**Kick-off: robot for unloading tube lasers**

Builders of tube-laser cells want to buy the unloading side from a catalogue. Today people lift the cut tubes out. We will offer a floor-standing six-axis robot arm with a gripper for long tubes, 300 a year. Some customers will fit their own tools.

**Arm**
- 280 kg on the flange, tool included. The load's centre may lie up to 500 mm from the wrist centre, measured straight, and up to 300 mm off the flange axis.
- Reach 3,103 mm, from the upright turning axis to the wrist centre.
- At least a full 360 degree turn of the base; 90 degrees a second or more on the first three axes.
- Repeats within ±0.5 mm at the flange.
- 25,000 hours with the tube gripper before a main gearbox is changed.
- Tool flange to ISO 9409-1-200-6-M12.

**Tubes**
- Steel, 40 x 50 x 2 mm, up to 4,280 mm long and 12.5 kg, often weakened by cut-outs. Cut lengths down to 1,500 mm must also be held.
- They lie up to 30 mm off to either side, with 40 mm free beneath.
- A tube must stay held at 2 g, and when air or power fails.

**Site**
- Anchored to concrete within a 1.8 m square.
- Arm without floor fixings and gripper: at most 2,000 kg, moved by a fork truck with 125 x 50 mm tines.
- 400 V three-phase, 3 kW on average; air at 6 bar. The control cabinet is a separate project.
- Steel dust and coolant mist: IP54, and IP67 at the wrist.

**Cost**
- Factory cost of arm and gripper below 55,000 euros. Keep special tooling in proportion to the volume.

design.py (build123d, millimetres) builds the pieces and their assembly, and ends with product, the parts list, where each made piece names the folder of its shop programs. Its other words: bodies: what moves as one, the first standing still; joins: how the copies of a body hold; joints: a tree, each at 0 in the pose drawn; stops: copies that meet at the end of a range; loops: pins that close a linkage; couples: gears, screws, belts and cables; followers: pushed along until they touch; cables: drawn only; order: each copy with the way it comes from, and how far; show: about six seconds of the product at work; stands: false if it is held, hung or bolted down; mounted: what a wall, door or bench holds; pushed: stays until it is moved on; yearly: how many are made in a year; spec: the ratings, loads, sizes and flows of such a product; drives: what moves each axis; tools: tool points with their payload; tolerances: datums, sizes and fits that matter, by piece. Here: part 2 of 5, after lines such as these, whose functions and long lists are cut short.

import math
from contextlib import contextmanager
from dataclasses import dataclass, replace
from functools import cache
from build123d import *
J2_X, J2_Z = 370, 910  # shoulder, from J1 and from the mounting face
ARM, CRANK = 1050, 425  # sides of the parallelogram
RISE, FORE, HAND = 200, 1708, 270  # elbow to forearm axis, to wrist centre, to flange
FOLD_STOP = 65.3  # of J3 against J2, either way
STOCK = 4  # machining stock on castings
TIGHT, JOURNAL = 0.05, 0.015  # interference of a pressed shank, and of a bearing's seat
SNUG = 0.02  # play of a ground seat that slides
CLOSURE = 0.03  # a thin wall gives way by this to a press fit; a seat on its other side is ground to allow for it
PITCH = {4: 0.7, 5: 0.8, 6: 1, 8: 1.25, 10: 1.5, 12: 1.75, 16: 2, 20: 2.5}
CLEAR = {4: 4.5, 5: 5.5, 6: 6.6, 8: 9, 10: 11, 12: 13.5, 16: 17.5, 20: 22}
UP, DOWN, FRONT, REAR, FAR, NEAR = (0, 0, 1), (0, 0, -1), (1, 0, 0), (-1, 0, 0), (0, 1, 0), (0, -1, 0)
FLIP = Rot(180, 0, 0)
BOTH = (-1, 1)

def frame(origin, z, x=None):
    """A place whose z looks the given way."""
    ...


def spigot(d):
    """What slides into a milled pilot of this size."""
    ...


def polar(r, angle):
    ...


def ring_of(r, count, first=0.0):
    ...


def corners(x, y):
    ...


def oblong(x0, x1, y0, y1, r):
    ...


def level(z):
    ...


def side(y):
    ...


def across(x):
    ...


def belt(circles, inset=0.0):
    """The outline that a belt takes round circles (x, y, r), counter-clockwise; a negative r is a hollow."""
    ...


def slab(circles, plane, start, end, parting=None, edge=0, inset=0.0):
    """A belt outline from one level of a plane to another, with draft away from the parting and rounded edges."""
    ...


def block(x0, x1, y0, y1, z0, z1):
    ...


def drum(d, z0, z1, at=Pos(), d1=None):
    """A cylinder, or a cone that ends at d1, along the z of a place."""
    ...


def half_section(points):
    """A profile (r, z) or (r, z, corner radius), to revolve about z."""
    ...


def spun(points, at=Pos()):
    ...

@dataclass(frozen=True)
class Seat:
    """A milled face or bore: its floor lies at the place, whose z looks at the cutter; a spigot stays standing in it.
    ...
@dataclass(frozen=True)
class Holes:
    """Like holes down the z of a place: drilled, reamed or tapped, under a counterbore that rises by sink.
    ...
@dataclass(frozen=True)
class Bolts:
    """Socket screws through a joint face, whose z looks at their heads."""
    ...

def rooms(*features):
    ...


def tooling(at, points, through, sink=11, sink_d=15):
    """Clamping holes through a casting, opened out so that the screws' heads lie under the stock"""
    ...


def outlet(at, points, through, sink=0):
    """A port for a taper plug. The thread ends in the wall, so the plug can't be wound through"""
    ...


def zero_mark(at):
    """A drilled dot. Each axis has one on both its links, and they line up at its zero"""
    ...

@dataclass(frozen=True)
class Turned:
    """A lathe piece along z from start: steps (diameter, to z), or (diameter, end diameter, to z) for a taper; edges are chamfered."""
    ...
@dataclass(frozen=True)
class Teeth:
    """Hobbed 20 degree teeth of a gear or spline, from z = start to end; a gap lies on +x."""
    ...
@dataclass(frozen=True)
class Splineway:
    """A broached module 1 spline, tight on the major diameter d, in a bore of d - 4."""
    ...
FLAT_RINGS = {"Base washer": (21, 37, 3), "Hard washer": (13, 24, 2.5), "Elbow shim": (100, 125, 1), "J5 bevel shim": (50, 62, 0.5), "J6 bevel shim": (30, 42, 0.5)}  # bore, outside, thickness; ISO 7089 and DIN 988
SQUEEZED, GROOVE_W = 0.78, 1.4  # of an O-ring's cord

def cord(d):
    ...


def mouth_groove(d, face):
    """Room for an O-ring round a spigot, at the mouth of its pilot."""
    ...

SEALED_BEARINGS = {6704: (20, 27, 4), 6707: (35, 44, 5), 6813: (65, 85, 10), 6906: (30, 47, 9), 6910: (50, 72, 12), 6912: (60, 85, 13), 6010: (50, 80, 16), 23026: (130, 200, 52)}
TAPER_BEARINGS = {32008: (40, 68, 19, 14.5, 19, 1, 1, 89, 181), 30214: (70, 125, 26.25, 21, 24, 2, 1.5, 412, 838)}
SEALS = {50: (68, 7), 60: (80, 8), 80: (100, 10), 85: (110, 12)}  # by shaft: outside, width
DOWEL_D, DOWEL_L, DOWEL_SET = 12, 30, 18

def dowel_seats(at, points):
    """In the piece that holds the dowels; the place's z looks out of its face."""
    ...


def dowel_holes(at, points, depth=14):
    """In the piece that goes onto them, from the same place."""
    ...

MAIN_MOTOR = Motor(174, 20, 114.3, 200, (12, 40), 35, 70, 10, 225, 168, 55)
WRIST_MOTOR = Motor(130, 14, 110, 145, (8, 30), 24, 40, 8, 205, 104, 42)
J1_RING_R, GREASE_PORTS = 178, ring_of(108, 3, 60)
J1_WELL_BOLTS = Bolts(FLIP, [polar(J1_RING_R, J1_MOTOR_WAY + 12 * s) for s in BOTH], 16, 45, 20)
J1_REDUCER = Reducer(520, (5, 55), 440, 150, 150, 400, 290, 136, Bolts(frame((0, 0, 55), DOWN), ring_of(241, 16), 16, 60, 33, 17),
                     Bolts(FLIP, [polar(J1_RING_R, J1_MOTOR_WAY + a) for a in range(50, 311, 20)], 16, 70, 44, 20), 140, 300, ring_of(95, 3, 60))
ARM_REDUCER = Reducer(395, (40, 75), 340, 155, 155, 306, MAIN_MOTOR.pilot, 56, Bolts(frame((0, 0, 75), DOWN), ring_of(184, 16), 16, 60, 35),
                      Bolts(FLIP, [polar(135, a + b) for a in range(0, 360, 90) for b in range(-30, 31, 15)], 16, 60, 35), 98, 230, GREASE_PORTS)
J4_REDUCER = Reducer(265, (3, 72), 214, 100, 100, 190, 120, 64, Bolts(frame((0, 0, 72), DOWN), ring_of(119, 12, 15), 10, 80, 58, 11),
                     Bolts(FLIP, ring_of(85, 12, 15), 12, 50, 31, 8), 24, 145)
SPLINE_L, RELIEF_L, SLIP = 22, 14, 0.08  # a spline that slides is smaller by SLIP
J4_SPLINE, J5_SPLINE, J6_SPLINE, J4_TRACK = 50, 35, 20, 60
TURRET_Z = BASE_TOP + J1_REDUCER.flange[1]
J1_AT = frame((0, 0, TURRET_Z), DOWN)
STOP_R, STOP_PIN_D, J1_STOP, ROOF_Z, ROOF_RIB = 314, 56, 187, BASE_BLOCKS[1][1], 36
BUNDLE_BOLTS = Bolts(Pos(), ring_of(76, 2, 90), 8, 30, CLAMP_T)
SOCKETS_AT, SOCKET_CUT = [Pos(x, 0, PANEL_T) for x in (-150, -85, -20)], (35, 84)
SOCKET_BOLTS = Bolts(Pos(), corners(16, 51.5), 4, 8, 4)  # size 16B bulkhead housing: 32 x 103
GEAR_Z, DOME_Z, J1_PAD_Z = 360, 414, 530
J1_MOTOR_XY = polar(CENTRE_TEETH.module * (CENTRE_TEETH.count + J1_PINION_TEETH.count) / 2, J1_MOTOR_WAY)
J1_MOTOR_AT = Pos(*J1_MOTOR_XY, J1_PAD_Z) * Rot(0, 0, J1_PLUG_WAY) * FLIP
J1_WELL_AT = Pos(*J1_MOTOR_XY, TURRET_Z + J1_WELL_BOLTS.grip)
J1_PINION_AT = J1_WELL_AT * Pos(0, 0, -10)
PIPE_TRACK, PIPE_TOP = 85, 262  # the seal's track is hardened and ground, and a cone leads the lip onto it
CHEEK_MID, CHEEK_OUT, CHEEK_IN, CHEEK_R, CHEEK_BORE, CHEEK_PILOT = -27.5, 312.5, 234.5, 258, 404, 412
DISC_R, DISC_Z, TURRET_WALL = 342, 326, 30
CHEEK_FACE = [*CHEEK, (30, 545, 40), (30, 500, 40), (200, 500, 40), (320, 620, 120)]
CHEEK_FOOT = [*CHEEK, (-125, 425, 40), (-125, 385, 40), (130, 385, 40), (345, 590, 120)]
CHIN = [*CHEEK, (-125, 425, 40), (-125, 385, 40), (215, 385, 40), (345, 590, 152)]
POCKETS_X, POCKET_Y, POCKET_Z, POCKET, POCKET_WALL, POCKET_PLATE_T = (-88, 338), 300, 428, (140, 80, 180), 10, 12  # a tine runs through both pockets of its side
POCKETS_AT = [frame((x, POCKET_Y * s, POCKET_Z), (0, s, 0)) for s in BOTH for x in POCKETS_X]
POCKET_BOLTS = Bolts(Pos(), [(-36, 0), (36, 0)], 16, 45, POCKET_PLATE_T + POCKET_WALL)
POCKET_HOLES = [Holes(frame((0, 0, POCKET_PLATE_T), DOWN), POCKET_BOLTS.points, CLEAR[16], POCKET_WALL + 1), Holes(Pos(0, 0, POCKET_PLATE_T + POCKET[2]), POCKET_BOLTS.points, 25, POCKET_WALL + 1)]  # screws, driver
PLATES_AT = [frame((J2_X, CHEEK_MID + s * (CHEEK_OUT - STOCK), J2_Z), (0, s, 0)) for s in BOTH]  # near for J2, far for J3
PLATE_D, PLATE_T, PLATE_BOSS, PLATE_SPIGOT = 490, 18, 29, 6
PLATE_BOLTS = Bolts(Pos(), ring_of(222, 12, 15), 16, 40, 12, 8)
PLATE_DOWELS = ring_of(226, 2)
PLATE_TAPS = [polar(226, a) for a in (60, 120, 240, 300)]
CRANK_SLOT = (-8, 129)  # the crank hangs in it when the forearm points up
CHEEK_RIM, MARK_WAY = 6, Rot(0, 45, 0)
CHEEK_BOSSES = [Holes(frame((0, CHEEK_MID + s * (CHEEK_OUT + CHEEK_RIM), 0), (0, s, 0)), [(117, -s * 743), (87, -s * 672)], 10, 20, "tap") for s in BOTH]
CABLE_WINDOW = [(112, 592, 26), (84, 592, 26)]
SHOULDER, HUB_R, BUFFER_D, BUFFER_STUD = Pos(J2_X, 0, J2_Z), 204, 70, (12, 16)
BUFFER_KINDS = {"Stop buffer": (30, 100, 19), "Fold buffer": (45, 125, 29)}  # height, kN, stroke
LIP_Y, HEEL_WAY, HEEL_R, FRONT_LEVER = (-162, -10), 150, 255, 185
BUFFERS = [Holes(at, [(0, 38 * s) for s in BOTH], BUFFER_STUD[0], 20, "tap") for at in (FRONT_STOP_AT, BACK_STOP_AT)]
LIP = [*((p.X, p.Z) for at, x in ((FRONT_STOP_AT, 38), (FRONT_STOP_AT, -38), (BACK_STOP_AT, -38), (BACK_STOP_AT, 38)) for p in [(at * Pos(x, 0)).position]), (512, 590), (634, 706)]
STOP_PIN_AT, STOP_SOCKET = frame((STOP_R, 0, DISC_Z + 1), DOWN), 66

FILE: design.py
STOP_PIN = Turned(2 - STOP_SOCKET, [(50 + TIGHT, 0), (STOP_PIN_D, 35)], edge=1)
PIPE_SEAL_AT, WELL_RING = Pos(0, 0, DOME_Z - 13), 20
WELL_RINGS_AT = [J1_AT * place for place in J1_WELL_BOLTS.tapped.places]  # these two screws stand in the grease, so each has an O-ring
TURRET_BUNDLE_AT = Pos(0, 0, DOME_Z + 18)
ZERO_PLATE_AT, ZERO_PLATE, ZERO_BOLTS = frame((0, -DISC_R - 2, 340), NEAR), (44, 56, 2), Bolts(Pos(), [(-13, 0), (13, 0)], 4, 10, 2)
EYEBOLTS = Holes(Pos(J2_X, CHEEK_MID, J2_Z + CHEEK_R + 1), [(0, 264 * s) for s in BOTH], 20, 32, "tap")  # for two DIN 580 eyebolts of 1200 kg
TURRET_NIPPLE = Holes(Pos(0, 0, DOME_Z), [(20, 105)], 6, 22, "tap")
TURRET_OUTLET = outlet(Pos(0, 0, DOME_Z), [(-105, 40)], 23)  # lets the air out at the first fill
TURRET_SEATS = [Seat("J1 face", J1_AT, 420), Seat("J1 pilot", J1_AT * Pos(0, 0, -6), J1_REDUCER.pilot, 7, mouth=6), Seat("pipe seal", PIPE_SEAL_AT, SEALS[PIPE_TRACK][0], 14, mouth=13),
                Seat("motor pad", Pos(*J1_MOTOR_XY, J1_PAD_Z), 250), Seat("motor pilot", Pos(*J1_MOTOR_XY, J1_PAD_Z - 8), MAIN_MOTOR.pilot, 9, mouth=8), Seat("well middle", J1_WELL_AT, 70),
                Seat("stop pin face", STOP_PIN_AT, 60), Seat("stop pin bore", STOP_PIN_AT * Pos(0, 0, -STOP_SOCKET), 50, STOP_SOCKET + 1, mouth=STOP_SOCKET),
                *(Seat("O-ring recess", at * Pos(0, 0, SQUEEZED * cord(WELL_RING)) * FLIP, WELL_RING + 2.2 * cord(WELL_RING), cord(WELL_RING)) for at in WELL_RINGS_AT),
                Seat("pinion bearing", J1_PINION_AT, 47 - JOURNAL, 11, mouth=10), Seat("bearing relief", J1_PINION_AT * Pos(0, 0, -2), 41, 3),
                *(seat for at in PLATES_AT for seat in (Seat("cheek face", at, PLATE_D + 3), Seat("cheek pilot", at * Pos(0, 0, -8), CHEEK_PILOT, 9, mouth=8)))]
WELL_FLOOR = Seat("well floor", J1_WELL_AT, 104, 6)
TURRET_CLAMPS = [Holes(Pos(0, 0, 372), [*(polar(318, a) for a in (150, 180, 210)), (170, 180), (170, -230), (20, -240)], 10, 50, "tap"),
                 *(holes for at in PLATES_AT for holes in tooling(at * Pos(0, 0, STOCK), [p for p in ring_of(226, 12) if p not in PLATE_DOWELS], 84, 16, 22))]
TURRET_HOLES = [J1_REDUCER.carrier_bolts.on(J1_AT).clear, MAIN_MOTOR.bolts.on(J1_MOTOR_AT).tapped, *BUFFERS, EYEBOLTS, TURRET_NIPPLE, TURRET_OUTLET, *CHEEK_BOSSES,
                *(PLATE_BOLTS.on(at).tapped for at in PLATES_AT), *(POCKET_BOLTS.on(at).tapped for at in POCKETS_AT), *(dowel_seats(at, PLATE_DOWELS) for at in PLATES_AT),
                J1_WELL_BOLTS.on(J1_AT).clear, BUNDLE_BOLTS.on(TURRET_BUNDLE_AT).tapped, ZERO_BOLTS.on(ZERO_PLATE_AT).tapped,
                *(zero_mark(SHOULDER * MARK_WAY * Pos(0, CHEEK_MID + s * (CHEEK_IN + 12), CHEEK_R)) for s in BOTH)]


def turret_hull(stations):
    """Side outlines at their distances from the middle, on both sides."""
    return Solid.make_loft([side(CHEEK_MID + s * y) * belt(outline, inset) for s in BOTH for y, outline, inset in stations[::-s]], ruled=True)


@cache
def turret_casting():
    gap = (CHEEK_MID - CHEEK_IN, CHEEK_MID + CHEEK_IN)
    shoulder = frame((J2_X, CHEEK_MID, J2_Z), FAR)
    hollow = turret_hull([(CHEEK_OUT - 24, CHEEK_FACE, TURRET_WALL), (245, CHEEK_FOOT, TURRET_WALL), (150, CHIN, TURRET_WALL)])
    hollow -= [drum(2 * CHEEK_R - 20, -400, 400, shoulder), *(at * slab(oblong(-92, 92, -62, 62, 15), level, -36, 60) for at in POCKETS_AT)]
    with BuildPart() as turret:
        add(turret_hull([(CHEEK_OUT, CHEEK_FACE, 9), (CHEEK_OUT - 3, CHEEK_FACE, 3), (CHEEK_OUT - 10, CHEEK_FACE, 0), (262, CHEEK_FOOT, 0), (155, CHIN, 0)]))
        add([at * slab(oblong(-72, 72, -42, 42, 10), level, -depth, 0) for at, depth in zip(POCKETS_AT, (36, 130, 90, 185))])
        add([at * slab(oblong(-52, 52, -60, 60, 10), level, -depth, -40) for at, depth in zip(POCKETS_AT[1::2], (100, 155))], mode=Mode.SUBTRACT)
        add([hollow, *(at * slab(oblong(-77, 77, -47, 47, 12), level, 0, 60) for at in POCKETS_AT)], mode=Mode.SUBTRACT)
        add([block(200, 700, *CRANK_SLOT, 412, 700), block(318, 700, *CRANK_SLOT, 380, 700)], mode=Mode.SUBTRACT)
        add([block(-400, 700, *gap, 690, 1200), block(-400, 215, *gap, 330, 700), drum(564, -CHEEK_IN, CHEEK_IN, shoulder)], mode=Mode.SUBTRACT)
        revolve(half_section([(0, TURRET_Z - STOCK), (202, TURRET_Z - STOCK), (206, DISC_Z), (DISC_R, DISC_Z, 4), (DISC_R, 358, 12), (230, 368), (162, 368, 8), (156, DOME_Z, 14), (0, DOME_Z)]), Axis.Z)
        motor = J1_MOTOR_AT * FLIP
        add([motor * slab(oblong(-89, 89, -89, 89, 14), level, -30, STOCK), motor * slab(oblong(-74, 74, -74, 74, 45), level, 350 - J1_PAD_Z, -20)])
        add([boss for holes in CHEEK_BOSSES for boss in holes.bosses(36, 10)])
        add([spun([(PLATE_D / 2 + 3, -10), (CHEEK_R - 1, -10), (CHEEK_R - 1.5, STOCK + CHEEK_RIM, 4), (PLATE_D / 2 + 3, STOCK + CHEEK_RIM)], at) for at in PLATES_AT])
        with BuildSketch(side(LIP_Y[1])) as lip:
            Polygon(*LIP, align=None)
            fillet(lip.vertices(), 3)
        extrude(amount=LIP_Y[1] - LIP_Y[0])
        add([*EYEBOLTS.bosses(44, 8), *BUNDLE_BOLTS.on(TURRET_BUNDLE_AT).tapped.bosses(22, 20), drum(88, -STOP_SOCKET - 4, 1, STOP_PIN_AT, 94), ZERO_PLATE_AT * slab(oblong(-24, 24, -10, 10, 4), level, -10, 0)])
        add(STOP_PIN_AT * block(-62, 0, -38, 38, 4 - STOP_SOCKET, -20))  # ties the stop pin's boss to the chin
        add([drum(50, LIP_Y[0] - 1, 0, frame((545, 0, 670), FAR)), drum(50 - 2 * STOCK, -STOP_SOCKET - 6, 5, STOP_PIN_AT)], mode=Mode.SUBTRACT)
        gear_room = J1_REDUCER.pilot / 2 - STOCK
        revolve(half_section([(0, 300), (gear_room, 300), (gear_room, DOME_Z - 19, 6), (48, DOME_Z - 19), (48, 420), (0, 420)]), Axis.Z, mode=Mode.SUBTRACT)
        add([drum(MAIN_MOTOR.pilot - 2 * STOCK, STOCK, 260, J1_WELL_AT), drum(CHEEK_BORE, -400, 400, shoulder), slab(CABLE_WINDOW, side, -400, 400)], mode=Mode.SUBTRACT)
    return turret.part


def make_turret():
    with BuildPart() as turret:
        add(turret_casting())
        add(rooms(*TURRET_SEATS, WELL_FLOOR), mode=Mode.SUBTRACT)
        add(rooms(*TURRET_CLAMPS, *TURRET_HOLES), mode=Mode.SUBTRACT)
    return turret.part


@cache
def make_fork_pocket():
    with BuildPart() as pocket:
        with BuildSketch(across(0)):
            with Locations((0, POCKET_PLATE_T + POCKET[2] / 2)):
                RectangleRounded(*POCKET[1:], 2 * POCKET_WALL)
            offset(amount=-POCKET_WALL, mode=Mode.SUBTRACT)
        extrude(amount=POCKET[0] / 2, both=True)
        add(rooms(*POCKET_HOLES), mode=Mode.SUBTRACT)
    return pocket.part


@cache
def make_pocket_plate():
    with BuildPart() as plate:
        with BuildSketch():
            RectangleRounded(POCKET[0] + 6, POCKET[1] + 6, 10)
            with Locations(*POCKET_BOLTS.points):
                Circle(CLEAR[POCKET_BOLTS.size] / 2, mode=Mode.SUBTRACT)
        extrude(amount=POCKET_PLATE_T)
    return plate.part


@cache
def make_buffer(kind):
    (stud, length), height = BUFFER_STUD, BUFFER_KINDS[kind][0]
    with BuildPart() as buffer:
        revolve(half_section([(0, -length), (stud / 2, -length), (stud / 2, 0), (BUFFER_D / 2, 0), (BUFFER_D / 2, height, 2), (0, height)]), Axis.Z)
    return buffer.part


def make_stop_pin():
    with BuildPart() as pin:
        revolve(STOP_PIN.section(), Axis.Z)
    return pin.part


def make_zero_plate():
    w, h, t = ZERO_PLATE
    with BuildPart() as plate:  # its notch stands over the base's mark when J1 is at zero
        with BuildSketch():
            add(Face(belt(oblong(-w / 2, w / 2, 9 - h, 9, 3))))
            with Locations((0, 9 - h)):
                Rectangle(6, 6, rotation=45, mode=Mode.SUBTRACT)
            with Locations(*ZERO_BOLTS.points):
                Circle(CLEAR[ZERO_BOLTS.size] / 2, mode=Mode.SUBTRACT)
        extrude(amount=t)
    return plate.part


# Cheek plate: carries a reducer inside and its motor outside
PLATE_REDUCER_AT, PLATE_MOTOR_AT = frame((0, 0, -PLATE_SPIGOT), DOWN), frame((0, 0, PLATE_BOSS), DOWN)
PLATE_BOSSES = Holes(Pos(0, 0, PLATE_T + 6), [polar(190, a) for a in (22.5, 67.5, 112.5, 157.5)], 10, 24, "tap")
PLATE_NIPPLE = Holes(Pos(0, 0, PLATE_BOSS), GREASE_PORTS[1:2], 6, 38, "tap")
PLATE_OUTLET = outlet(Pos(0, 0, PLATE_BOSS), GREASE_PORTS[:1], 39)
PLATE_SEATS = [Seat("reducer face", PLATE_REDUCER_AT, CHEEK_PILOT + 14), Seat("rim and spigot", FLIP, PLATE_D + 6, 12, spigot(CHEEK_PILOT), PLATE_SPIGOT),
               Seat("motor face", Pos(0, 0, PLATE_BOSS), 326), Seat("pilot bore", PLATE_MOTOR_AT * Pos(0, 0, -1), MAIN_MOTOR.pilot, 37, mouth=36)]
PLATE_MOUTH = Seat("motor pilot", Pos(0, 0, PLATE_BOSS - 2), MAIN_MOTOR.pilot, 2, mouth=2)
HOLDER_BOLTS = Bolts(Pos(), [(0, -38), (0, 38)], 6, 12, 6)
CLAMP_BOLTS = replace(HOLDER_BOLTS, length=16)
LEAD_CLAMPS_AT = [Rot(0, 0, 135 * s) * Pos(188, 0, PLATE_T) for s in BOTH]  # the lower one on each side is used
PLATE_CLAMPS = [PLATE_BOSSES, Holes(PLATE_REDUCER_AT * Pos(0, 0, STOCK), [(x, -y) for x, y in PLATE_BOSSES.points], 15, 10)]
PLATE_HOLES = [PLATE_BOLTS.clear, ARM_REDUCER.carrier_bolts.on(PLATE_REDUCER_AT).clear, MAIN_MOTOR.bolts.on(PLATE_MOTOR_AT).tapped, PLATE_NIPPLE, PLATE_OUTLET,
               dowel_holes(Pos(), PLATE_DOWELS, PLATE_T + 1), Holes(Pos(0, 0, PLATE_T), PLATE_TAPS, 10, PLATE_T + 3, "tap"), *(CLAMP_BOLTS.on(at).tapped for at in LEAD_CLAMPS_AT)]


@cache
def cheek_plate_casting():
    bore, low, top = MAIN_MOTOR.pilot / 2 - STOCK, -PLATE_SPIGOT - STOCK, PLATE_BOSS + STOCK
    with BuildPart() as plate:
        revolve(half_section([(bore - 1, -STOCK), (bore, low), (CHEEK_PILOT / 2 + 3, low), (CHEEK_PILOT / 2 + STOCK, -STOCK), (PLATE_D / 2, -STOCK), (PLATE_D / 2 - 1, PLATE_T, 5), (166, PLATE_T, 5), (158, top), (bore + 1, top)]), Axis.Z)
        add(PLATE_BOSSES.bosses(32, 8))
    return plate.part


@cache
def make_cheek_plate():
    with BuildPart() as plate:
        add(cheek_plate_casting())
        add(rooms(*PLATE_SEATS, PLATE_MOUTH), mode=Mode.SUBTRACT)
        add(rooms(*PLATE_CLAMPS, *PLATE_HOLES), mode=Mode.SUBTRACT)
    return plate.part


# ---------------------------------------------------------------- lower arm (origin on J2, z toward the elbow)
ARM_HALF, ARM_WALL, ARM_PARTING, ARM_FACE, FORK_HALF, EAR_FACE = 195, 13, -100, -255, 140, 197
ARM_HUB, ARM_BELLY, ARM_NAPE = (0, 0, HUB_R), (-400, 560, 400 + HUB_R), (-138, 240, -60)
ARM_OUTLINE = [ARM_HUB, ARM_BELLY, (0, ARM, 93), ARM_NAPE]
ARM_TRUNK = [ARM_HUB, ARM_BELLY, (98, 875, 35), (63, 878, 35), (-46, 653, 38), ARM_NAPE]  # what the fork leaves of it
ARM_FRONT = [(50 - ARM_HALF, -400, 50), (-55, -400, 50), (115, 190, -120), (ARM_HALF - 120, 480, 120), (ARM_HALF - 50, 1300, 50), (50 - ARM_HALF, 1300, 50)]
FORK_FLOOR = [(-130, 572), (42, 915), (300, 895), (300, 1300), (-400, 1300), (-400, 572)]
J2_AT = frame((0, ARM_FACE - ARM_REDUCER.flange[1], 0), FAR)
EARS_AT = [frame((0, EAR_FACE * s, ARM), (0, s, 0)) for s in BOTH]
CAP_BOLTS = Bolts(Pos(), ring_of(74, 6), 6, 16, 5, 7)
ARM_BOSSES = [(15, 815), (-32, 724), (102, 768), (55, 677)]
ARM_BACK = frame((-90, -70, 535), REAR)  # pad of the cable cover
COVER, COVER_T, COVER_BOLTS = (170, 210), 3, Bolts(Pos(), corners(72, 92), 6, 16, 3)
JOURNAL_AT, (JOURNAL_D, CRANK_BORE, JOURNAL_L) = frame((0, 4, 0), FAR), SEALED_BEARINGS[23026]
SHANK_D, SHANK_L, COLLAR_T = 110, 66, 7
CRANK_JOURNAL = Turned(2 - SHANK_L - COLLAR_T, [(SHANK_D + 0.08, -COLLAR_T), (JOURNAL_D + 14, 0), (JOURNAL_D - SNUG, JOURNAL_L)], [(80, JOURNAL_L)], 1)
COLLAR_AT = JOURNAL_AT * Pos(0, 0, -COLLAR_T)
# J3's stop: whichever way the parallelogram folds, the rod meets this buffer on the arm's back, 140 from one of its pins. The core gives way
# at 48 kNm (300 MPa in the rod, 100 in the forearm), and takes the 2.6 kJ of full speed and load in 18 mm against the weight, in 26 with it.
# The links are free for 21 and 27 mm
ROD_MID, ROD_W, FOLD_FREE = 58, 72, 69.5
FOLD_BUFFER = Holes(frame((round(ROD_W / 2 + BUFFER_KINDS["Fold buffer"][0] - polar(CRANK, FOLD_STOP)[0], 1), ROD_MID, ARM / 2), REAR), [(0, 0)], BUFFER_STUD[0], 20, "tap")
ARM_CLAMP_AT = frame((-86, -110, 280), REAR, UP)  # pad of the harness clamp
GUIDE_D, FORK_SLOPE = 104, Vector(FORK_FLOOR[1]) - Vector(FORK_FLOOR[0])  # the harness leaves by the fork's floor
GUIDE_AT = Pos(FORK_FLOOR[0][0], -45, FORK_FLOOR[0][1]) * Rot(0, -math.degrees(math.atan2(FORK_SLOPE.Y, FORK_SLOPE.X)), 0) * Pos(225, 0)
ARM_SEATS = [Seat("reducer face", frame((0, ARM_FACE, 0), NEAR), 408), Seat("reducer pilot", frame((0, ARM_FACE + 17, 0), NEAR), ARM_REDUCER.body_d, 18, mouth=17),
             Seat("journal face", COLLAR_AT, JOURNAL_D + 30), Seat("journal bore", COLLAR_AT * Pos(0, 0, -SHANK_L), SHANK_D, SHANK_L + 1, mouth=SHANK_L),
             *(seat for at in EARS_AT for seat in (Seat("cap face", at, 180), Seat("elbow bearing", at * Pos(0, 0, -37), 125, 38, mouth=37), Seat("elbow seal", at * Pos(0, 0, -49), SEALS[80][0], 13, mouth=12)))]

ARM_CLAMPS = [Holes(frame((0, (ARM_HALF + 6) * s, 0), (0, s, 0)), [(x, -s * z) for x, z in ARM_BOSSES], 10, 24, "tap") for s in BOTH]
ARM_CLAMPS += [Holes(frame((0, ARM_FACE, 0), NEAR), [polar(240, a) for a in range(170, 371, 50)], 8.5, 56)]
ARM_LOW_BOSSES = Holes(frame((0, -ARM_HALF - 6, 0), NEAR), [(-14, 312), (68, 306), (145, 279)], 10, 24, "tap")
ARM_HOLES = [ARM_REDUCER.case_bolts.on(J2_AT).tapped, ARM_LOW_BOSSES, COVER_BOLTS.on(ARM_BACK).tapped, *(CAP_BOLTS.on(at).tapped for at in EARS_AT),
             FOLD_BUFFER, CLAMP_BOLTS.on(ARM_CLAMP_AT).tapped, zero_mark(MARK_WAY * Pos(0, ARM_FACE + 20, 269))]
ARM_WINDOWS = [(oblong(-125, -15, 460, 610, 25), -100, -40), (oblong(-150, -70, 325, 425, 25), -100, -40), (oblong(-140, -45, -90, 30, 15), 140, 215)]  # cover, harness, core


def arm_shape(outline, inset, edge):
    """The arm's body, or the room in it: full width at the top, and half of it beside the crank."""
    solid = (slab(outline, side, -ARM_HALF - 5, ARM_HALF + 5, ARM_PARTING, 0, inset) & slab(ARM_FRONT, across, -400, 400, inset=inset)).solid()
    flanks = [f for f in solid.faces() if abs(f.normal_at().Y) > 0.3]
    return solid.fillet(edge, [e for e in solid.edges() if sum(any(e.is_same(k) for k in f.edges()) for f in flanks) == 1])


@cache
def arm_body():
    with BuildPart() as body:
        add(arm_shape(ARM_OUTLINE, 0, 16))
        add(spun([(0, -STOCK), (200, -STOCK), (202, 3), (268, 3, 8), (270, 50, 8), (196, 54), (190, 80), (0, 80)], frame((0, ARM_FACE, 0), FAR)))
        add([drum(174, -14, STOCK, at, 170) for at in EARS_AT])
        add([boss for holes in (*ARM_CLAMPS, ARM_LOW_BOSSES) for boss in holes.bosses(34, 10)])
        add(ARM_BACK * slab(oblong(-COVER[0] / 2, COVER[0] / 2, -COVER[1] / 2, COVER[1] / 2, 14), level, -20, 0))
        add([drum(BUFFER_D + 42, -21, 0, FOLD_BUFFER.at, BUFFER_D + 2), ARM_CLAMP_AT * slab(oblong(-16, 16, -48, 48, 8), level, -14, 0)])
        add(Rot(0, HEEL_WAY, 0) * slab([(HEEL_R + 32, -5, 5), (185, -5, 5), (185, -54, 5), (HEEL_R + 32, -18, 5)], side, *LIP_Y, ARM_PARTING, 2))
        add(Rot(0, HEEL_WAY, 0) * slab(oblong(180, 228, -56, 10, 8), side, ARM_FACE + 45, LIP_Y[0] + 3))  # ties the heel to the flange, under the harness
        add(drum(JOURNAL_D + 22, -7, STOCK, COLLAR_AT, JOURNAL_D + 20))
    return body.part


@cache
def arm_room():
    pilot = ARM_REDUCER.body_d / 2
    with BuildPart() as fork:
        with BuildSketch(side(0)) as floor:
            Polygon(*FORK_FLOOR, align=None)
            fillet(floor.vertices(), 40)
        extrude(amount=FORK_HALF, both=True)
        fillet(fork.faces().filter_by(Axis.Y).edges(), 24)
    with BuildPart() as room:
        add(arm_shape(ARM_TRUNK, ARM_WALL, 6))
        add(drum(2 * pilot + 34, 0, 100, frame((0, ARM_FACE, 0), FAR), 2 * pilot + 30), mode=Mode.SUBTRACT)
        add(spun([(0, -10), (pilot - STOCK, -10), (pilot - STOCK, 16), (pilot + 3, 16), (pilot + 3, 87, 5), (0, 87)], frame((0, ARM_FACE, 0), FAR)))
        add([fork.part, drum(90, -210, 210, frame((0, 0, ARM), FAR)), drum(GUIDE_D, -30, 10, GUIDE_AT)])
        add(drum(SHANK_D + 30, -165, 0, JOURNAL_AT), mode=Mode.SUBTRACT)  # a tube ties the journal to the wall behind the reducer
        add(FOLD_BUFFER.at * slab(oblong(-66, 130, -16, 16, 6), level, -65, 0, edge=5), mode=Mode.SUBTRACT)  # a rib leads the buffer's force to the far wall
        add([drum(SHANK_D - 2 * STOCK, -SHANK_L - 5, 10, COLLAR_AT), drum(SHANK_D + 4, -150, 1 - SHANK_L, COLLAR_AT), drum(56, -80, 80, Pos(0, ARM_PARTING, 0))])
        add([slab(outline, across, x0, x1) for outline, x0, x1 in ARM_WINDOWS])
    return room.part


def make_lower_arm():
    with BuildPart() as arm:
        add(arm_body())
        add(arm_room(), mode=Mode.SUBTRACT)
        add(rooms(*ARM_SEATS), mode=Mode.SUBTRACT)
        add(rooms(*ARM_CLAMPS, *ARM_HOLES), mode=Mode.SUBTRACT)
    return arm.part


def make_crank_journal():
    with BuildPart() as journal:
        revolve(CRANK_JOURNAL.section(), Axis.Z)
    return journal.part


def make_cable_cover():
    with BuildPart() as cover:
        with BuildSketch():
            RectangleRounded(*COVER, 14)
            with Locations(*COVER_BOLTS.points):
                Circle(CLEAR[COVER_BOLTS.size] / 2, mode=Mode.SUBTRACT)
        extrude(amount=COVER_T)
    return cover.part


def make_harness_guide():
    r, wall = GUIDE_D / 2 + 0.2, 17
    with BuildPart() as guide:
        revolve(half_section([(r - 10, 5, 8), (r - 10, -wall - 5, 8), (r + 2, -wall - 5), (r + 2, -wall), (r, -wall), (r, 0), (r + 6, 0), (r + 6, 5)]), Axis.Z)
    return guide.part


HUB_FACE, PIN_FOOT, CUP_DEPTH = 135, 70, 7
# The shims under the caps and the spacers between the rod's cones are chosen at assembly, and set the preload of the taper bearings.
ELBOW_CAP = Turned(FLAT_RINGS["Elbow shim"][2] - CUP_DEPTH, [(spigot(125), 0), (170, 12)], edge=1)
# One shaft runs through both elbow bearings, and slides by hand through two steel bushes, which are shrunk into the forearm up to their
# flanges on the bench. A disc on each end clamps cones, spacers and bushes with 80 kN; with one disc off, it all comes apart
# The shaft is too long for the lathe, so it is a plain ground bar with two spacers
ELBOW_D, CONE_Y, SHAFT_PLAY = TAPER_BEARINGS[30214][0], EAR_FACE - CUP_DEPTH - TAPER_BEARINGS[30214][2], 0.04
DISC_Y, DISC_GAP, BUSH_D, BUSH_FLANGE = CONE_Y + TAPER_BEARINGS[30214][4], 0.25, 82, (102, 5)
ELBOW_SHAFT = Turned(DISC_GAP - DISC_Y, [(ELBOW_D - SHAFT_PLAY, DISC_Y - DISC_GAP)])
ELBOW_BUSH = Turned(PIN_FOOT + 2, [(BUSH_D + 0.08, HUB_FACE - BUSH_FLANGE[1]), (BUSH_FLANGE[0], HUB_FACE)], [(ELBOW_D, HUB_FACE)], 1)  # shrinking takes 0.02 off its bore
ELBOW_SPACER = Turned(HUB_FACE, [(80, CONE_Y)], [(ELBOW_D, CONE_Y)], 1)  # backs the cone; the seal runs on it
ELBOW_DISC = Turned(DISC_Y, [(82, DISC_Y + 14)])
DISC_BOLTS = Bolts(Pos(0, 0, DISC_Y - DISC_GAP), ring_of(25, 4), 8, 25, 7 + DISC_GAP, 7)
CAP_RECESS = Seat("recess", frame((0, 0, 7), DOWN), 88, 14)


@cache
def make_elbow_cap():
    with BuildPart() as cap:
        revolve(ELBOW_CAP.section(), Axis.Z)
        add(rooms(CAP_RECESS, CAP_BOLTS.clear), mode=Mode.SUBTRACT)
    return cap.part


def make_elbow_shaft():
    with BuildPart() as shaft:
        revolve(ELBOW_SHAFT.section(), Axis.Z)
        add(rooms(DISC_BOLTS.tapped, DISC_BOLTS.on(FLIP).tapped), mode=Mode.SUBTRACT)
    return shaft.part


@cache
def make_elbow_bush():
    with BuildPart() as bush:
        revolve(ELBOW_BUSH.section(), Axis.Z)
    return bush.part


@cache
def make_elbow_disc():
    with BuildPart() as disc:
        revolve(ELBOW_DISC.section(), Axis.Z)
        add(DISC_BOLTS.clear.rooms(), mode=Mode.SUBTRACT)
    return disc.part


@cache
def make_elbow_spacer():
    with BuildPart() as spacer:
        revolve(ELBOW_SPACER.section(), Axis.Z)
    return spacer.part


# ---------------------------------------------------------------- crank, rod and their pins
JAW_NEAR, JAW_FAR, ROD_T, EYE_R = (0, 27), (89, 116), 56, 62
CRANK_EYE, CRANK_KEEL = (-CRANK, 0, EYE_R), (-110, -20, 150)
CRANK_R, CRANK_BACK, CRANK_FACE, DRUM_L, DRUM_PILOT = 255, 100, 130, 70, 424
CRANK_SHOULDER = JOURNAL_AT.position.Y + JOURNAL_L
PIN_AT = frame((-CRANK, 0, 0), FAR)
DRUM_AT = frame((0, CRANK_FACE, 0), FAR)
DRUM_REDUCER_AT = frame((0, 0, DRUM_L + ARM_REDUCER.flange[1]), DOWN)
CRANK_BOLTS = Bolts(FLIP, ring_of(232, 24, 240)[:20], 10, 40, 19, 24)
FORK_SEATS = [Seat("pin collar", PIN_AT * Pos(0, 0, JAW_FAR[1] - 3), 68, 4), Seat("pin bores", PIN_AT * Pos(0, 0, -1), 50, JAW_FAR[1], mouth=JAW_FAR[1] - 2)]
FORK_MOUTH = Seat("sleeve bore", PIN_AT * Pos(0, 0, 2) * FLIP, 50, 2, mouth=2)
DRUM_DOWEL = [polar(232, 202.5)]
CRANK_SEATS = [Seat("drum face", DRUM_AT, 2 * CRANK_R + 6, 7, spigot(DRUM_PILOT), 6), *FORK_SEATS,
               Seat("hub bearing", frame((0, CRANK_SHOULDER, 0), NEAR), CRANK_BORE - 2 * JOURNAL, CRANK_SHOULDER + 1, mouth=CRANK_SHOULDER)]
CRANK_CLAMPS = [Holes(frame((0, CRANK_BACK + 14, 0), FAR), ring_of(155, 3, -75)[:2] + [polar(155, 0)], 8.5, 28)]
CRANK_PLUGS = outlet(CRANK_CLAMPS[0].at, CRANK_CLAMPS[0].points, CRANK_CLAMPS[0].depth)  # the clamping holes, tapped and plugged
CRANK_HOLES = [CRANK_BOLTS.on(DRUM_AT).clear, CRANK_PLUGS, dowel_holes(DRUM_AT * FLIP, DRUM_DOWEL)]


@cache
def crank_casting():
    with BuildPart() as crank:
        add(slab([(0, 0, 130), (-215, 105, -100), CRANK_EYE, CRANK_KEEL], side, *JAW_NEAR, edge=5))
        add(slab([(-312, -36, 7), (-235, -80, 8), (-235, -34, 8)], side, -5, 30), mode=Mode.SUBTRACT)
        add(slab([(0, 0, 200), (-315, 127, -75), CRANK_EYE, CRANK_KEEL], side, *JAW_FAR, edge=5))
        hub, rim = frame((0, 0, 0), FAR), DRUM_PILOT / 2 + 3
        add(spun([(0, 10), (120, 10), (120, CRANK_BACK), (CRANK_R, CRANK_BACK, 6), (CRANK_R, CRANK_FACE + STOCK), (rim, CRANK_FACE + STOCK), (rim, CRANK_FACE + 6), (0, CRANK_FACE + 6)], hub))
        add(spun([(0, CRANK_BACK + 14), (196, CRANK_BACK + 14, 8), (200, 140), (0, 140)], hub), mode=Mode.SUBTRACT)  # room for the reducer
        core, ledge = CRANK_BORE / 2 - STOCK, CRANK_SHOULDER - STOCK
        add(spun([(0, -5), (core, -5), (core, ledge), (93, ledge), (93, ledge + 10), (102, ledge + 18), (102, CRANK_BACK - 2, 10), (0, CRANK_BACK - 2)], hub), mode=Mode.SUBTRACT)
    return crank.part


def make_crank():
    with BuildPart() as crank:
        add(crank_casting())
        add(rooms(*CRANK_SEATS, FORK_MOUTH), mode=Mode.SUBTRACT)
        add(rooms(*CRANK_CLAMPS, *CRANK_HOLES), mode=Mode.SUBTRACT)
    return crank.part


DRUM_SEATS = [Seat("reducer face", Pos(0, 0, DRUM_L), 410), Seat("reducer pilot", Pos(0, 0, 27), ARM_REDUCER.body_d, 44, mouth=43), Seat("crank face", FLIP, 2 * CRANK_R + 6), Seat("crank pilot", frame((0, 0, 8), DOWN), DRUM_PILOT, 9, mouth=8)]
DRUM_CLAMPS = tooling(Pos(0, 0, DRUM_L + STOCK), ring_of(186, 4, 11.25), 47)
DRUM_PLUGS = outlet(Pos(0, 0, DRUM_L - 8), DRUM_CLAMPS[0].points, 35)  # the clamping holes lead past the reducer's O-ring, so they are plugged under its flange
DRUM_HOLES = [CRANK_BOLTS.tapped, DRUM_PLUGS, ARM_REDUCER.case_bolts.on(DRUM_REDUCER_AT).tapped, dowel_seats(FLIP, DRUM_DOWEL), zero_mark(DRUM_AT.inverse() * MARK_WAY * Pos(0, CRANK_FACE + 38, CRANK_R - 1))]


@cache
def crank_drum_casting():
    bore, top = ARM_REDUCER.body_d / 2 - STOCK, DRUM_L + STOCK
    with BuildPart() as ring:
        revolve(half_section([(DRUM_PILOT / 2 - 3, -STOCK), (CRANK_R, -STOCK), (CRANK_R - 2, DRUM_L - 22, 10), (204, DRUM_L - 4), (201, top), (bore - 1, top), (bore, 28), (DRUM_PILOT / 2 - 5, 28, 8)]), Axis.Z)
    return ring.part


def make_crank_drum():
    with BuildPart() as ring:
        add(crank_drum_casting())
        add(rooms(*DRUM_SEATS), mode=Mode.SUBTRACT)
        add(rooms(*DRUM_CLAMPS, *DRUM_HOLES), mode=Mode.SUBTRACT)
    return ring.part


ROD_RIB, SLEEVE_GAP = 4, 1  # between the two cups of an eye; under the pin's end
EYES_AT = [frame((0, ROD_MID + ROD_RIB / 2 * s, z), (0, s, 0)) for z in (0, ARM) for s in BOTH]
ROD_SEATS = [Seat("bearing", at, 68 - 2 * JOURNAL, ROD_T / 2 - 1, mouth=ROD_T / 2 - 2) for at in EYES_AT]
ROD_CLAMPS = Holes(frame((0, ROD_MID - ROD_T / 2, 0), NEAR), [(0, 70), (0, ARM - 70)], 8.5, ROD_T + 1)
# The cups are pressed into the rod. The pin slides through both cones and their spacer, and is pressed into the far jaw only.
# Its screw then clamps sleeve, cones and spacer to its shoulder with 40 kN, so no force of fitting passes the rollers
ROD_PIN = Turned(16, [(spigot(40), ROD_MID - 21), (40 - SNUG, ROD_MID + 21), (50 + TIGHT, JAW_FAR[1] - 3), (64, JAW_FAR[1] + 5)], edge=1)
PIN_SLEEVE = Turned(-2, [(spigot(50), ROD_MID - 21)], [(20, 10), (13.5, ROD_PIN.start - SLEEVE_GAP), (40, ROD_MID - 21)])  # carries the pin's end in the near jaw
ROD_SPACER = Turned(0, [(48, ROD_RIB)], [(40.2, ROD_RIB)], 0.3)  # stuck to the first cone with grease until the pin is in
PIN_BORE = 64  # the screw is long, so that it keeps its pull when the clamped faces settle
PIN_BOLT = Bolts(frame((0, 0, ROD_PIN.start + PIN_BORE), DOWN), [(0, 0)], 12, 90, 6 + PIN_BORE)
PIN_HOLES = [Holes(PIN_BOLT.at * Pos(0, 0, PIN_BORE), PIN_BOLT.points, CLEAR[PIN_BOLT.size], PIN_BORE), PIN_BOLT.tapped]


@cache
def rod_body():
    blend, x = 150, ROD_W / 2 + 150
    with BuildPart() as rod:
        add(slab([(0, 0, EYE_R - 2), (x, 100, -blend), (x, ARM - 100, -blend), (0, ARM, EYE_R - 2), (-x, ARM - 100, -blend), (-x, 100, -blend)], side, ROD_MID - ROD_T / 2, ROD_MID + ROD_T / 2, ROD_MID, 6))
    return rod.part


def rod_way():
    """What the rod needs of the tail and the elbow housing when J3's buffer is spent"""
    return Pos(-CRANK, ROD_MID) * Rot(0, -FOLD_FREE, 0) * slab(oblong(-ROD_W / 2, ROD_W / 2 + 1, -ROD_T / 2 - 2, ROD_T / 2 + 2, 6), level, -400, -230)


def rod_cores():
    return [drum(59, -60, 60, frame((0, ROD_MID, z), FAR)) for z in (0, ARM)]


def make_rod():
    with BuildPart() as rod:
        add(rod_body())
        add([*rod_cores(), *rooms(*ROD_SEATS, ROD_CLAMPS)], mode=Mode.SUBTRACT)
    return rod.part


@cache
def make_rod_pin():
    with BuildPart() as pin:
        revolve(ROD_PIN.section(), Axis.Z)
        add(rooms(*PIN_HOLES), mode=Mode.SUBTRACT)
    return pin.part


@cache
def make_rod_spacer():
    with BuildPart() as spacer:
        revolve(ROD_SPACER.section(), Axis.Z)
    return spacer.part


@cache
def make_pin_sleeve():
    with BuildPart() as sleeve:
        revolve(PIN_SLEEVE.section(), Axis.Z)
    return sleeve.part


# ---------------------------------------------------------------- forearm (origin on the elbow, x toward the wrist)
BACK_X, JOINT_X, BAND_X, TUBE_R, BELL_R, FORE_WALL, JOINT_PILOT = -150, 912, 1371, 89, 130, 14, 180
# x, half width, bottom, top, fullness above and below the forearm's axis
HOUSING_ROWS = [(-154, 134, -78, 392, 2.6, 3.6), (-120, 133.5, -81, 390, 2.6, 3.6), (-85, 132, -84, 386, 2.6, 3.6), (-50, 129.5, -87, 358, 2.5, 3.6), (-15, 126, -88, 322, 2.4, 3.6), (20, 121, -84, 310, 2.3, 3.5),
                (55, 115, -66, 304, 2.2, 3.3), (90, 109, -18, 298, 2.1, 3.0), (125, 103, 30, 294, 2.1, 2.7), (160, 98, 62, 292, 2, 2.4), (195, 95, 83, 291, 2, 2.2), (230, 92, 97, 291, 2, 2.1),
                (265, 91, 105, 290, 2, 2), (300, 90, 109, 290, 2, 2), (335, 90, 110, 290, 2, 2)]
HOUSING_FLANGE = [(BACK_X - STOCK, 5), (-128, 5), (-120, -6)]  # in front of the motor plate: x, and how far it stands out
SWELL_Y, SWELL_R = 113, 32  # swellings beside the J5 and J6 pinions
ON_AXIS = frame((0, 0, RISE), FRONT)  # z along the forearm, x across it, y up


def on_axis(x):
    return ON_AXIS * Pos(0, 0, x)


MOTOR_PLATE_T, BULKHEAD_X = 20, -69
WRIST_MOTORS = {"J4": (120, 90, 90), "J5": (70, 194, 180), "J6": (70, -14, 0)}  # distance and direction from the axis, way of the plugs
WRIST_MOTORS_AT = {axis: Pos(*polar(r, way), -MOTOR_PLATE_T) * Rot(0, 0, plugs) for axis, (r, way, plugs) in WRIST_MOTORS.items()}
MOTOR_PLATE_OUTLINE = [(110, 36, 25), (50, 167, 25), (-50, 167, 25), (-110, 36, 25), (-110, -69, 25), (110, -69, 25)]
MOTOR_PLATE_BOLTS = Bolts(FLIP, [(x * s, -y) for x, y in ((80, 122), (110, 62), (92, -81)) for s in BOTH], 8, 30, 11, 9)
MOTOR_PLATE_DOWELS = [(96 * s, -92) for s in BOTH]
GEAR_ROOM = [(72, 180, 48), (0, 320, 58), (-72, 180, 48), (0, 200, 82)]
TAIL_FACE = frame((BACK_X, 0, 0), REAR)
TAIL_BOLTS = Bolts(TAIL_FACE, [(y, -z) for y in (-42, ROD_MID) for z in (-32, 10, 52)], 20, 80, 33)  # tightened to 150 kN; their 42 mm of thread bear 280
TAIL_DOWELS = [(8, 32), (8, -52)]
# Hardened washers spread each M12's 52 kN on the aluminium, at 170 MPa
JOINT_FLANGE, WASHER_T = 24, FLAT_RINGS["Hard washer"][2]
JOINT_BOLTS = Bolts(Pos(), ring_of(113, 12, 15), 12, 55, JOINT_FLANGE + WASHER_T)
JOINT_DOWEL = [(0, -113)]
# In the aluminium, which outgrows a press fit when warm, a screwed steel ring clamps each shaft bearing to its shoulder
RETAINER, PINCH = (114, 75, 3), 0.05  # outside, bore, thickness; the bearing stands proud by PINCH
RETAINER_BOLTS = Bolts(Pos(), ring_of(50, 4, 45), 5, 12, RETAINER[2] + PINCH)
GEAR_SEAT_L = SEALED_BEARINGS[6813][2] - PINCH
GEAR_RETAINER_AT = on_axis(BULKHEAD_X - GEAR_SEAT_L) * FLIP
HOUSING_PAD = Holes(frame((-55, -133, 276), NEAR), ring_of(18, 4), 6, 12, "tap")
BELL_BOSS = Holes(frame((JOINT_X - 40, 0, RISE - BELL_R - 14), DOWN), [(0, 0)], 10, 14, "tap")
# For machining, M8 tie bolts hold the casting on its fixture: across the housing when it lies, through the bulkhead when it stands.
# Their holes are then tapped and plugged; but for the front one on the near side
SIDE_TIES = [outlet(frame((x, y * s, z), (0, s, 0)), [(0, 0)], 26) for s in BOTH for x, y, z in ((67, 119, 179), (-92, 125, 0))]
TIE_R = 67
BULKHEAD_TIES = outlet(on_axis(BULKHEAD_X - 11) * FLIP, ring_of(TIE_R, 6), 21)
FORE_BOSSES = Holes(Pos(0, 0, RISE + TUBE_R + 8), [(x, 36 * s) for x in (309, 480, 651) for s in BOTH], 10, 17, "tap")
HOUSING_BOSSES = Holes(Pos(0, 0, 326), [(39, 0)], 12, 18, "tap")
FORE_NIPPLE = Holes(frame((-112, -126, 255), NEAR), [(0, 0)], 6, 46, "tap", 12, 20)
FORE_OUTLET = outlet(frame((-108, 131, 165), FAR), [(0, 0)], 20, 5)
BUSH_SEAT_L = HUB_FACE - BUSH_FLANGE[1] - PIN_FOOT
FORE_SEATS = [Seat("back face", frame((BACK_X, 0, 157), REAR), 500), Seat("retainer face", GEAR_RETAINER_AT, RETAINER[0] + 8), Seat("shaft bearing", on_axis(BULKHEAD_X) * FLIP, 85 - JOURNAL, 14, mouth=GEAR_SEAT_L),
              Seat("joint face", on_axis(JOINT_X), 2 * BELL_R + 8), Seat("joint pilot", on_axis(JOINT_X - 7), JOINT_PILOT, 8),
              mouth_groove(JOINT_PILOT, on_axis(JOINT_X)),
              *(seat for s in BOTH for seat in (Seat("hub face", frame((0, HUB_FACE * s, 0), (0, s, 0)), 160, 4 * STOCK), Seat("bush flange", frame((0, (HUB_FACE - BUSH_FLANGE[1]) * s, 0), (0, s, 0)), BUSH_FLANGE[0] + 1, BUSH_FLANGE[1] + 1),
                                                Seat("elbow bore", frame((0, PIN_FOOT * s, 0), (0, s, 0)), BUSH_D, BUSH_SEAT_L + 1, mouth=BUSH_SEAT_L)))]
FORE_HOLES = [MOTOR_PLATE_BOLTS.on(on_axis(BACK_X)).tapped, TAIL_BOLTS.tapped, JOINT_BOLTS.on(on_axis(JOINT_X)).tapped, FORE_BOSSES, HOUSING_BOSSES, FORE_NIPPLE, FORE_OUTLET,
              dowel_seats(TAIL_FACE, TAIL_DOWELS), dowel_seats(on_axis(BACK_X) * FLIP, MOTOR_PLATE_DOWELS), dowel_seats(on_axis(JOINT_X), JOINT_DOWEL),
              RETAINER_BOLTS.on(GEAR_RETAINER_AT).tapped, HOUSING_PAD, BELL_BOSS, *SIDE_TIES, BULKHEAD_TIES]


def housing_section(x, half, bottom, top, above, below):
    """A full oval across the forearm, widest at its axis."""
    points = []
    for k in range(40):
        c, s = polar(1, 9 * k - 90)
        high, n = (top - RISE, above) if s > 0 else (RISE - bottom, below)
        reach = (abs(c) ** n + abs(s) ** n) ** (-1 / n)
        points.append(Vector(x, half * c * reach, RISE + high * s * reach))
    return Wire([Edge.make_spline(points, periodic=True, parameters=list(range(41)))])


def housing_loft(wall=0):
    rows = []
    for k, (x, half, bottom, top, *fullness) in enumerate(HOUSING_ROWS):
        a, b = HOUSING_ROWS[max(k - 1, 0)], HOUSING_ROWS[min(k + 1, len(HOUSING_ROWS) - 1)]
        steep = [wall * math.hypot(1, (b[i] - a[i]) / (b[0] - a[0])) for i in (2, 3)]
        rows.append(housing_section(x, half - wall, bottom + steep[0], top - steep[1], *fullness))
    return Solid.make_loft(rows)


@cache
def forearm_body():
    with BuildPart() as body:
        add(housing_loft())
        add(spun([(0, 300), (TUBE_R - 2, 300), (TUBE_R + 1.5, 334), (TUBE_R, 400), (TUBE_R, 812, 70), (BELL_R, 868, 30), (BELL_R, JOINT_X + STOCK), (0, JOINT_X + STOCK)], ON_AXIS * Rot(0, 0, 90)))
        add([drum(164, 0, HUB_FACE + STOCK, frame((0, 0, 0), (0, s, 0)), 152) for s in BOTH])
        add([*FORE_BOSSES.bosses(26, 32), *HOUSING_BOSSES.bosses(44, 28), *BELL_BOSS.bosses(26, 34), drum(66, -34, 0, HOUSING_PAD.at, 56)])
        add([boss for tie in SIDE_TIES for boss in tie.bosses(22, 12)])
        _, half, bottom, top, *fullness = HOUSING_ROWS[0]
        add(Solid.make_loft([housing_section(x, half + out, bottom + 110, top + out, *fullness) for x, out in HOUSING_FLANGE], ruled=True))
        add([spun([(0, BACK_X + 8), (SWELL_R, BACK_X + 16), (SWELL_R, -22, 30), (0, -22)], ON_AXIS * Pos(SWELL_Y * s, 2)) for s in BOTH])
    return body.part


@cache
def forearm_room():
    mouth = JOINT_PILOT / 2 - STOCK
    with BuildPart() as room:
        add(housing_loft(FORE_WALL))
        add([block(-200, BACK_X + 42, -200, 200, -100, 400), block(-200, BULKHEAD_X + 9, -200, 200, 104, 400), drum(BUSH_D + 40, -200, 200, frame((0, 0, 0), FAR)), block(-14, 120, -200, 200, -100, 0)], mode=Mode.SUBTRACT)
        add(spun([(0, 280), (TUBE_R - FORE_WALL - 1, 280), (TUBE_R - FORE_WALL - 1, 815, 60), (mouth + 12, 860, 10), (mouth + 12, JOINT_X - 24), (mouth, JOINT_X - 12), (mouth, JOINT_X + 10), (0, JOINT_X + 10)], ON_AXIS))
        add([slab(GEAR_ROOM, across, BACK_X - 20, BULKHEAD_X - 11, edge=4), drum(BUSH_D - 2 * STOCK, -150, 150, frame((0, 0, 0), FAR)), drum(BUSH_D + 6, -PIN_FOOT - 1, PIN_FOOT + 1, frame((0, 0, 0), FAR))])
        add(drum(RETAINER[0] + 4, -5, STOCK, GEAR_RETAINER_AT), mode=Mode.SUBTRACT)
        add([drum(76, -100, -30, ON_AXIS), rod_way()])
    return room.part


def make_forearm():
    with BuildPart() as forearm:
        add(forearm_body())
        add(forearm_room(), mode=Mode.SUBTRACT)
        add(rooms(*FORE_SEATS), mode=Mode.SUBTRACT)
        add(rooms(*FORE_HOLES), mode=Mode.SUBTRACT)
    return forearm.part


@cache
def make_bearing_retainer():
    d, bore, t = RETAINER
    with BuildPart() as ring:
        with BuildSketch():
            Circle(d / 2)
            Circle(bore / 2, mode=Mode.SUBTRACT)
            with Locations(*RETAINER_BOLTS.points):
                Circle(CLEAR[RETAINER_BOLTS.size] / 2, mode=Mode.SUBTRACT)
        extrude(amount=t)
    return ring.part


# The tail is bolted to the elbow housing, which would else be too long to stand under the spindle
TAIL_SIDE, TAIL_RIBS, BRACKET_T = -72, ((-66, -50), (74, 90)), 5
BRACKET_AT = frame((0, TAIL_SIDE, 0), NEAR)
BRACKET_OUTLINE = [(-200, 78, 12), (-322, 96, 12), (-452, 96, 12), (-452, -44, 12), (-338, -54, 12), (-200, -54, 12)]
BRACKET_BOLTS = Bolts(Pos(), [(x, sum(rib) / 2) for x in (-332, -215) for rib in TAIL_RIBS], 6, 16, BRACKET_T)
TOOL_SOCKETS_AT = [Pos(x, 24, BRACKET_T) for x in (-428, -364)]
BRACKET_HOLES = [replace(SOCKET_BOLTS.on(at).tapped, depth=BRACKET_T + 2 * PITCH[SOCKET_BOLTS.size]) for at in TOOL_SOCKETS_AT]
SPLITTER_AT = frame((-270, 0, 12), NEAR)
SPLITTER_BOLTS = Bolts(Pos(), [(-46, 0), (46, 0)], 6, 16, 5)
TAIL_SEATS = [Seat("joint face", frame((BACK_X, 22, 12), FRONT), 256), *FORK_SEATS]
TAIL_SCREW_SEATS = [Seat("screw seat", at, 33) for at in TAIL_BOLTS.clear.places]  # spot faces to DIN 974-1
TAIL_HOLES = [TAIL_BOLTS.clear, BRACKET_BOLTS.on(BRACKET_AT).tapped, SPLITTER_BOLTS.on(SPLITTER_AT).tapped, dowel_holes(TAIL_FACE, TAIL_DOWELS)]


@cache
def tail_casting():
    (bottom, _), (_, top) = TAIL_RIBS
    with BuildPart() as tail:
        add(slab(oblong(TAIL_SIDE, JAW_FAR[1], bottom - 2, top + 2, 6), across, BACK_X - TAIL_BOLTS.grip - STOCK, BACK_X + STOCK))
        add([slab([(-175, top - 11, 10), CRANK_EYE, (-175, bottom + 11, 10)], side, *jaw, edge=5) for jaw in (JAW_NEAR, JAW_FAR)])
        add([slab(oblong(-360, -160, TAIL_SIDE, y, 8), level, *rib) for rib, y in zip(TAIL_RIBS, (20, 110))])
        add([block(-352, -170, y0 + 6, y1 - 7, 50, top - 5) for y0, y1 in (JAW_NEAR, JAW_FAR)])
        add(slab(oblong(-325, -225, -58, -10, 20), level, -80, 100), mode=Mode.SUBTRACT)  # way for the harness
        add(rod_way(), mode=Mode.SUBTRACT)
    return tail.part


def make_tail():
    with BuildPart() as tail:
        add(tail_casting())
        add(rooms(*TAIL_SEATS, *TAIL_SCREW_SEATS, FORK_MOUTH), mode=Mode.SUBTRACT)
        add(rooms(*TAIL_HOLES), mode=Mode.SUBTRACT)
    return tail.part


def make_connector_bracket():
    with BuildPart() as bracket:
        with BuildSketch():
            add(Face(belt(BRACKET_OUTLINE)))
            with Locations(*BRACKET_BOLTS.points):
                Circle(CLEAR[BRACKET_BOLTS.size] / 2, mode=Mode.SUBTRACT)
            with Locations(*[(at.position.X, at.position.Y) for at in TOOL_SOCKETS_AT]):
                RectangleRounded(*SOCKET_CUT, 2, mode=Mode.SUBTRACT)
        extrude(amount=BRACKET_T)
        add(rooms(*BRACKET_HOLES), mode=Mode.SUBTRACT)
    return bracket.part


def make_harness_splitter():
    with BuildPart() as splitter:
        add([slab(oblong(-55, 55, -15, 15, 5), level, 0, 5), slab(oblong(-38, 38, -22, 22, 5), level, 5, 56)])
        add(SPLITTER_BOLTS.clear.rooms(), mode=Mode.SUBTRACT)
    return splitter.part


MOTOR_PLATE_SEATS = [Seat("motor pilot", at * Pos(0, 0, MOTOR_PLATE_T + 1) * FLIP, WRIST_MOTOR.pilot, MOTOR_PLATE_T + 2, mouth=MOTOR_PLATE_T + 1) for at in WRIST_MOTORS_AT.values()]
MOTOR_PLATE_HOLES = [MOTOR_PLATE_BOLTS.clear, Holes(frame((0, 0, -MOTOR_PLATE_T), DOWN), MOTOR_PLATE_DOWELS, DOWEL_D, MOTOR_PLATE_T + 1, "ream"),
                     *(replace(WRIST_MOTOR.bolts.on(at).tapped, depth=MOTOR_PLATE_T + 3) for at in WRIST_MOTORS_AT.values())]


def motor_plate_blank():
    with BuildPart() as plate:
        extrude(Face(belt(MOTOR_PLATE_OUTLINE)), MOTOR_PLATE_T, DOWN)
        add(rooms(*(replace(seat, d=seat.d - STOCK) for seat in MOTOR_PLATE_SEATS)), mode=Mode.SUBTRACT)
    return plate.part


def make_motor_plate():
    with BuildPart() as plate:
        add(motor_plate_blank())
        add(rooms(*MOTOR_PLATE_SEATS, *MOTOR_PLATE_HOLES), mode=Mode.SUBTRACT)
    return plate.part


# Forearm extension: z along the forearm from the joint
EXTENSION_L = BAND_X - JOINT_X
J4_AT = frame((0, 0, EXTENSION_L + J4_REDUCER.flange[1]), DOWN)
EXTENSION_PAD = frame((0, TUBE_R + 13, 220), FAR, UP)
STAY_T = 6
STAY_BOLTS = Bolts(Pos(), [(-50, 0), (50, 0)], 8, 20, STAY_T)
EXTENSION_NIPPLE = Holes(frame((0, BELL_R + 4, EXTENSION_L - 36), FAR), [(0, 0)], 6, 33, "tap")
EXTENSION_OUTLET = outlet(frame((0, -BELL_R - 2, EXTENSION_L - 36), NEAR), [(0, 0)], 33)
# The rear web carries the J4 shaft's middle bearing. The front one closes the J4 reducer's grease room: its seal goes in after the shaft,
# and the reducer's own track enters it when the pilot already leads
WEB_AT, WEB_BORE, WEB_T, WEB_SEAT_L = frame((0, 0, -6), DOWN), 72, 28, SEALED_BEARINGS[6010][2] - PINCH
WEB_BEARING_AT = WEB_AT * Pos(0, 0, -WEB_SEAT_L)
WEB_SEAL_Z, WEB_SEAL_L = EXTENSION_L - 46, SEALS[J4_TRACK][1] + 1
REAR_TIES = tooling(WEB_AT * Pos(0, 0, STOCK), ring_of(TIE_R - 2, 4), 26, 9)
FRONT_TIES = outlet(Pos(0, 0, WEB_SEAL_Z), REAR_TIES[0].points, 16)

EXTENSION_SEATS = [Seat("reducer face", Pos(0, 0, EXTENSION_L), 2 * BELL_R + 10), Seat("reducer pilot", Pos(0, 0, EXTENSION_L - 30), J4_REDUCER.body_d, 31, mouth=30),
                   Seat("retainer face", WEB_AT, JOINT_PILOT + 12), Seat("joint face and spigot", FLIP, 2 * BELL_R + 8, 7, spigot(JOINT_PILOT), 6),
                   Seat("shaft bearing", WEB_BEARING_AT, 80 - JOURNAL, 17, mouth=WEB_SEAT_L), Seat("shaft seal", Pos(0, 0, WEB_SEAL_Z), SEALS[J4_TRACK][0], WEB_SEAL_L + 1, mouth=WEB_SEAL_L)]
BOLT_FACE = Seat("bolt face", Pos(0, 0, JOINT_FLANGE), 2 * BELL_R + 8, 8, 200)
EXTENSION_HOLES = [JOINT_BOLTS.clear, J4_REDUCER.case_bolts.on(J4_AT).tapped, STAY_BOLTS.on(EXTENSION_PAD).tapped, EXTENSION_NIPPLE, EXTENSION_OUTLET,
                   RETAINER_BOLTS.on(WEB_AT).tapped, dowel_holes(Pos(), JOINT_DOWEL), zero_mark(frame((BELL_R + 2, 0, EXTENSION_L - 12), FRONT))]


@cache
def extension_body():
    with BuildPart() as body:
        revolve(half_section([(0, -6 - STOCK), (JOINT_PILOT / 2 + 3, -6 - STOCK), (JOINT_PILOT / 2 + STOCK, -STOCK), (BELL_R, -STOCK), (BELL_R, 26, 3), (TUBE_R, 29, 10), (TUBE_R, 345, 70), (BELL_R + 2, 408, 30), (BELL_R + 2, EXTENSION_L + STOCK), (0, EXTENSION_L + STOCK)]), Axis.Z)
        add(EXTENSION_PAD * slab(oblong(-75, 75, -40, 40, 14), level, -27, 0, -27, 3))
        add(EXTENSION_NIPPLE.bosses(16, 8))
    return body.part


def extension_room():
    bore, mouth = TUBE_R - FORE_WALL - 2, J4_REDUCER.body_d / 2 - STOCK
    back, boss = WEB_SEAL_Z - FORE_WALL, WEB_SEAL_Z + WEB_SEAL_L
    return spun([(0, -20), (WEB_BORE / 2, -20), (WEB_BORE / 2, WEB_T - 6), (46, WEB_T - 6), (bore, 8, 6), (bore, 350, 60), (mouth, back, 5), (WEB_BORE / 2, back),
                 (WEB_BORE / 2, boss), (50, boss), (56, WEB_SEAL_Z), (mouth, WEB_SEAL_Z, 4), (mouth, EXTENSION_L + 20), (0, EXTENSION_L + 20)])


def make_forearm_extension():
    with BuildPart() as extension:
        add(extension_body())
        add(extension_room(), mode=Mode.SUBTRACT)
        add(rooms(*EXTENSION_SEATS, BOLT_FACE), mode=Mode.SUBTRACT)
        add(rooms(*REAR_TIES, FRONT_TIES, *EXTENSION_HOLES), mode=Mode.SUBTRACT)
    return extension.part


# ---------------------------------------------------------------- wrist drive in the forearm: three gears nested in each other's bearings
GEARS_X = {"J6": -146, "J5": -127, "J4": -108}
SPLINES = {"J4": J4_SPLINE, "J5": J5_SPLINE, "J6": J6_SPLINE}
REAR_D, REAR_WALL = {"J4": 55, "J5": 40, "J6": 22}, 3  # of the rear tubes, and of their splines in the gears
SHAFT_TEETH = {"J4": Teeth(2, 72, 0, 16), "J5": Teeth(2, 42, 0, 16), "J6": Teeth(2, 42, 0, 16)}
# No anvil reaches the bearings inside the J4 and J5 gears, so the J5 and J6 hubs slide into them by hand, and are bonded
# with oil-proof anaerobic retaining compound of medium strength. They keep their play when their pressed splines have widened them.
SHAFT_GEARS = {"J4": Turned(0, [(SHAFT_TEETH["J4"].d, 16), (84, 21), (70, 29), (65 + JOURNAL, 39)], [(72 - JOURNAL, 12), (66, 15), (REAR_D["J4"] - 4, 39)]),
               "J5": Turned(0, [(SHAFT_TEETH["J5"].d, 16), (55, 19), (50 - SNUG - CLOSURE, 31)], [(47 - JOURNAL, 9), (42, 11), (REAR_D["J5"] - 4, 31)]),
               "J6": Turned(0, [(SHAFT_TEETH["J6"].d, 16), (34, 19), (30 - SNUG - CLOSURE, 28)], [(REAR_D["J6"] - 4, 28)])}
SHAFT_SOCKETS = {axis: Splineway(REAR_D[axis], *span, SLIP + TIGHT) for axis, span in (("J4", (15, 39)), ("J5", (11, 31)), ("J6", (0, 28)))}
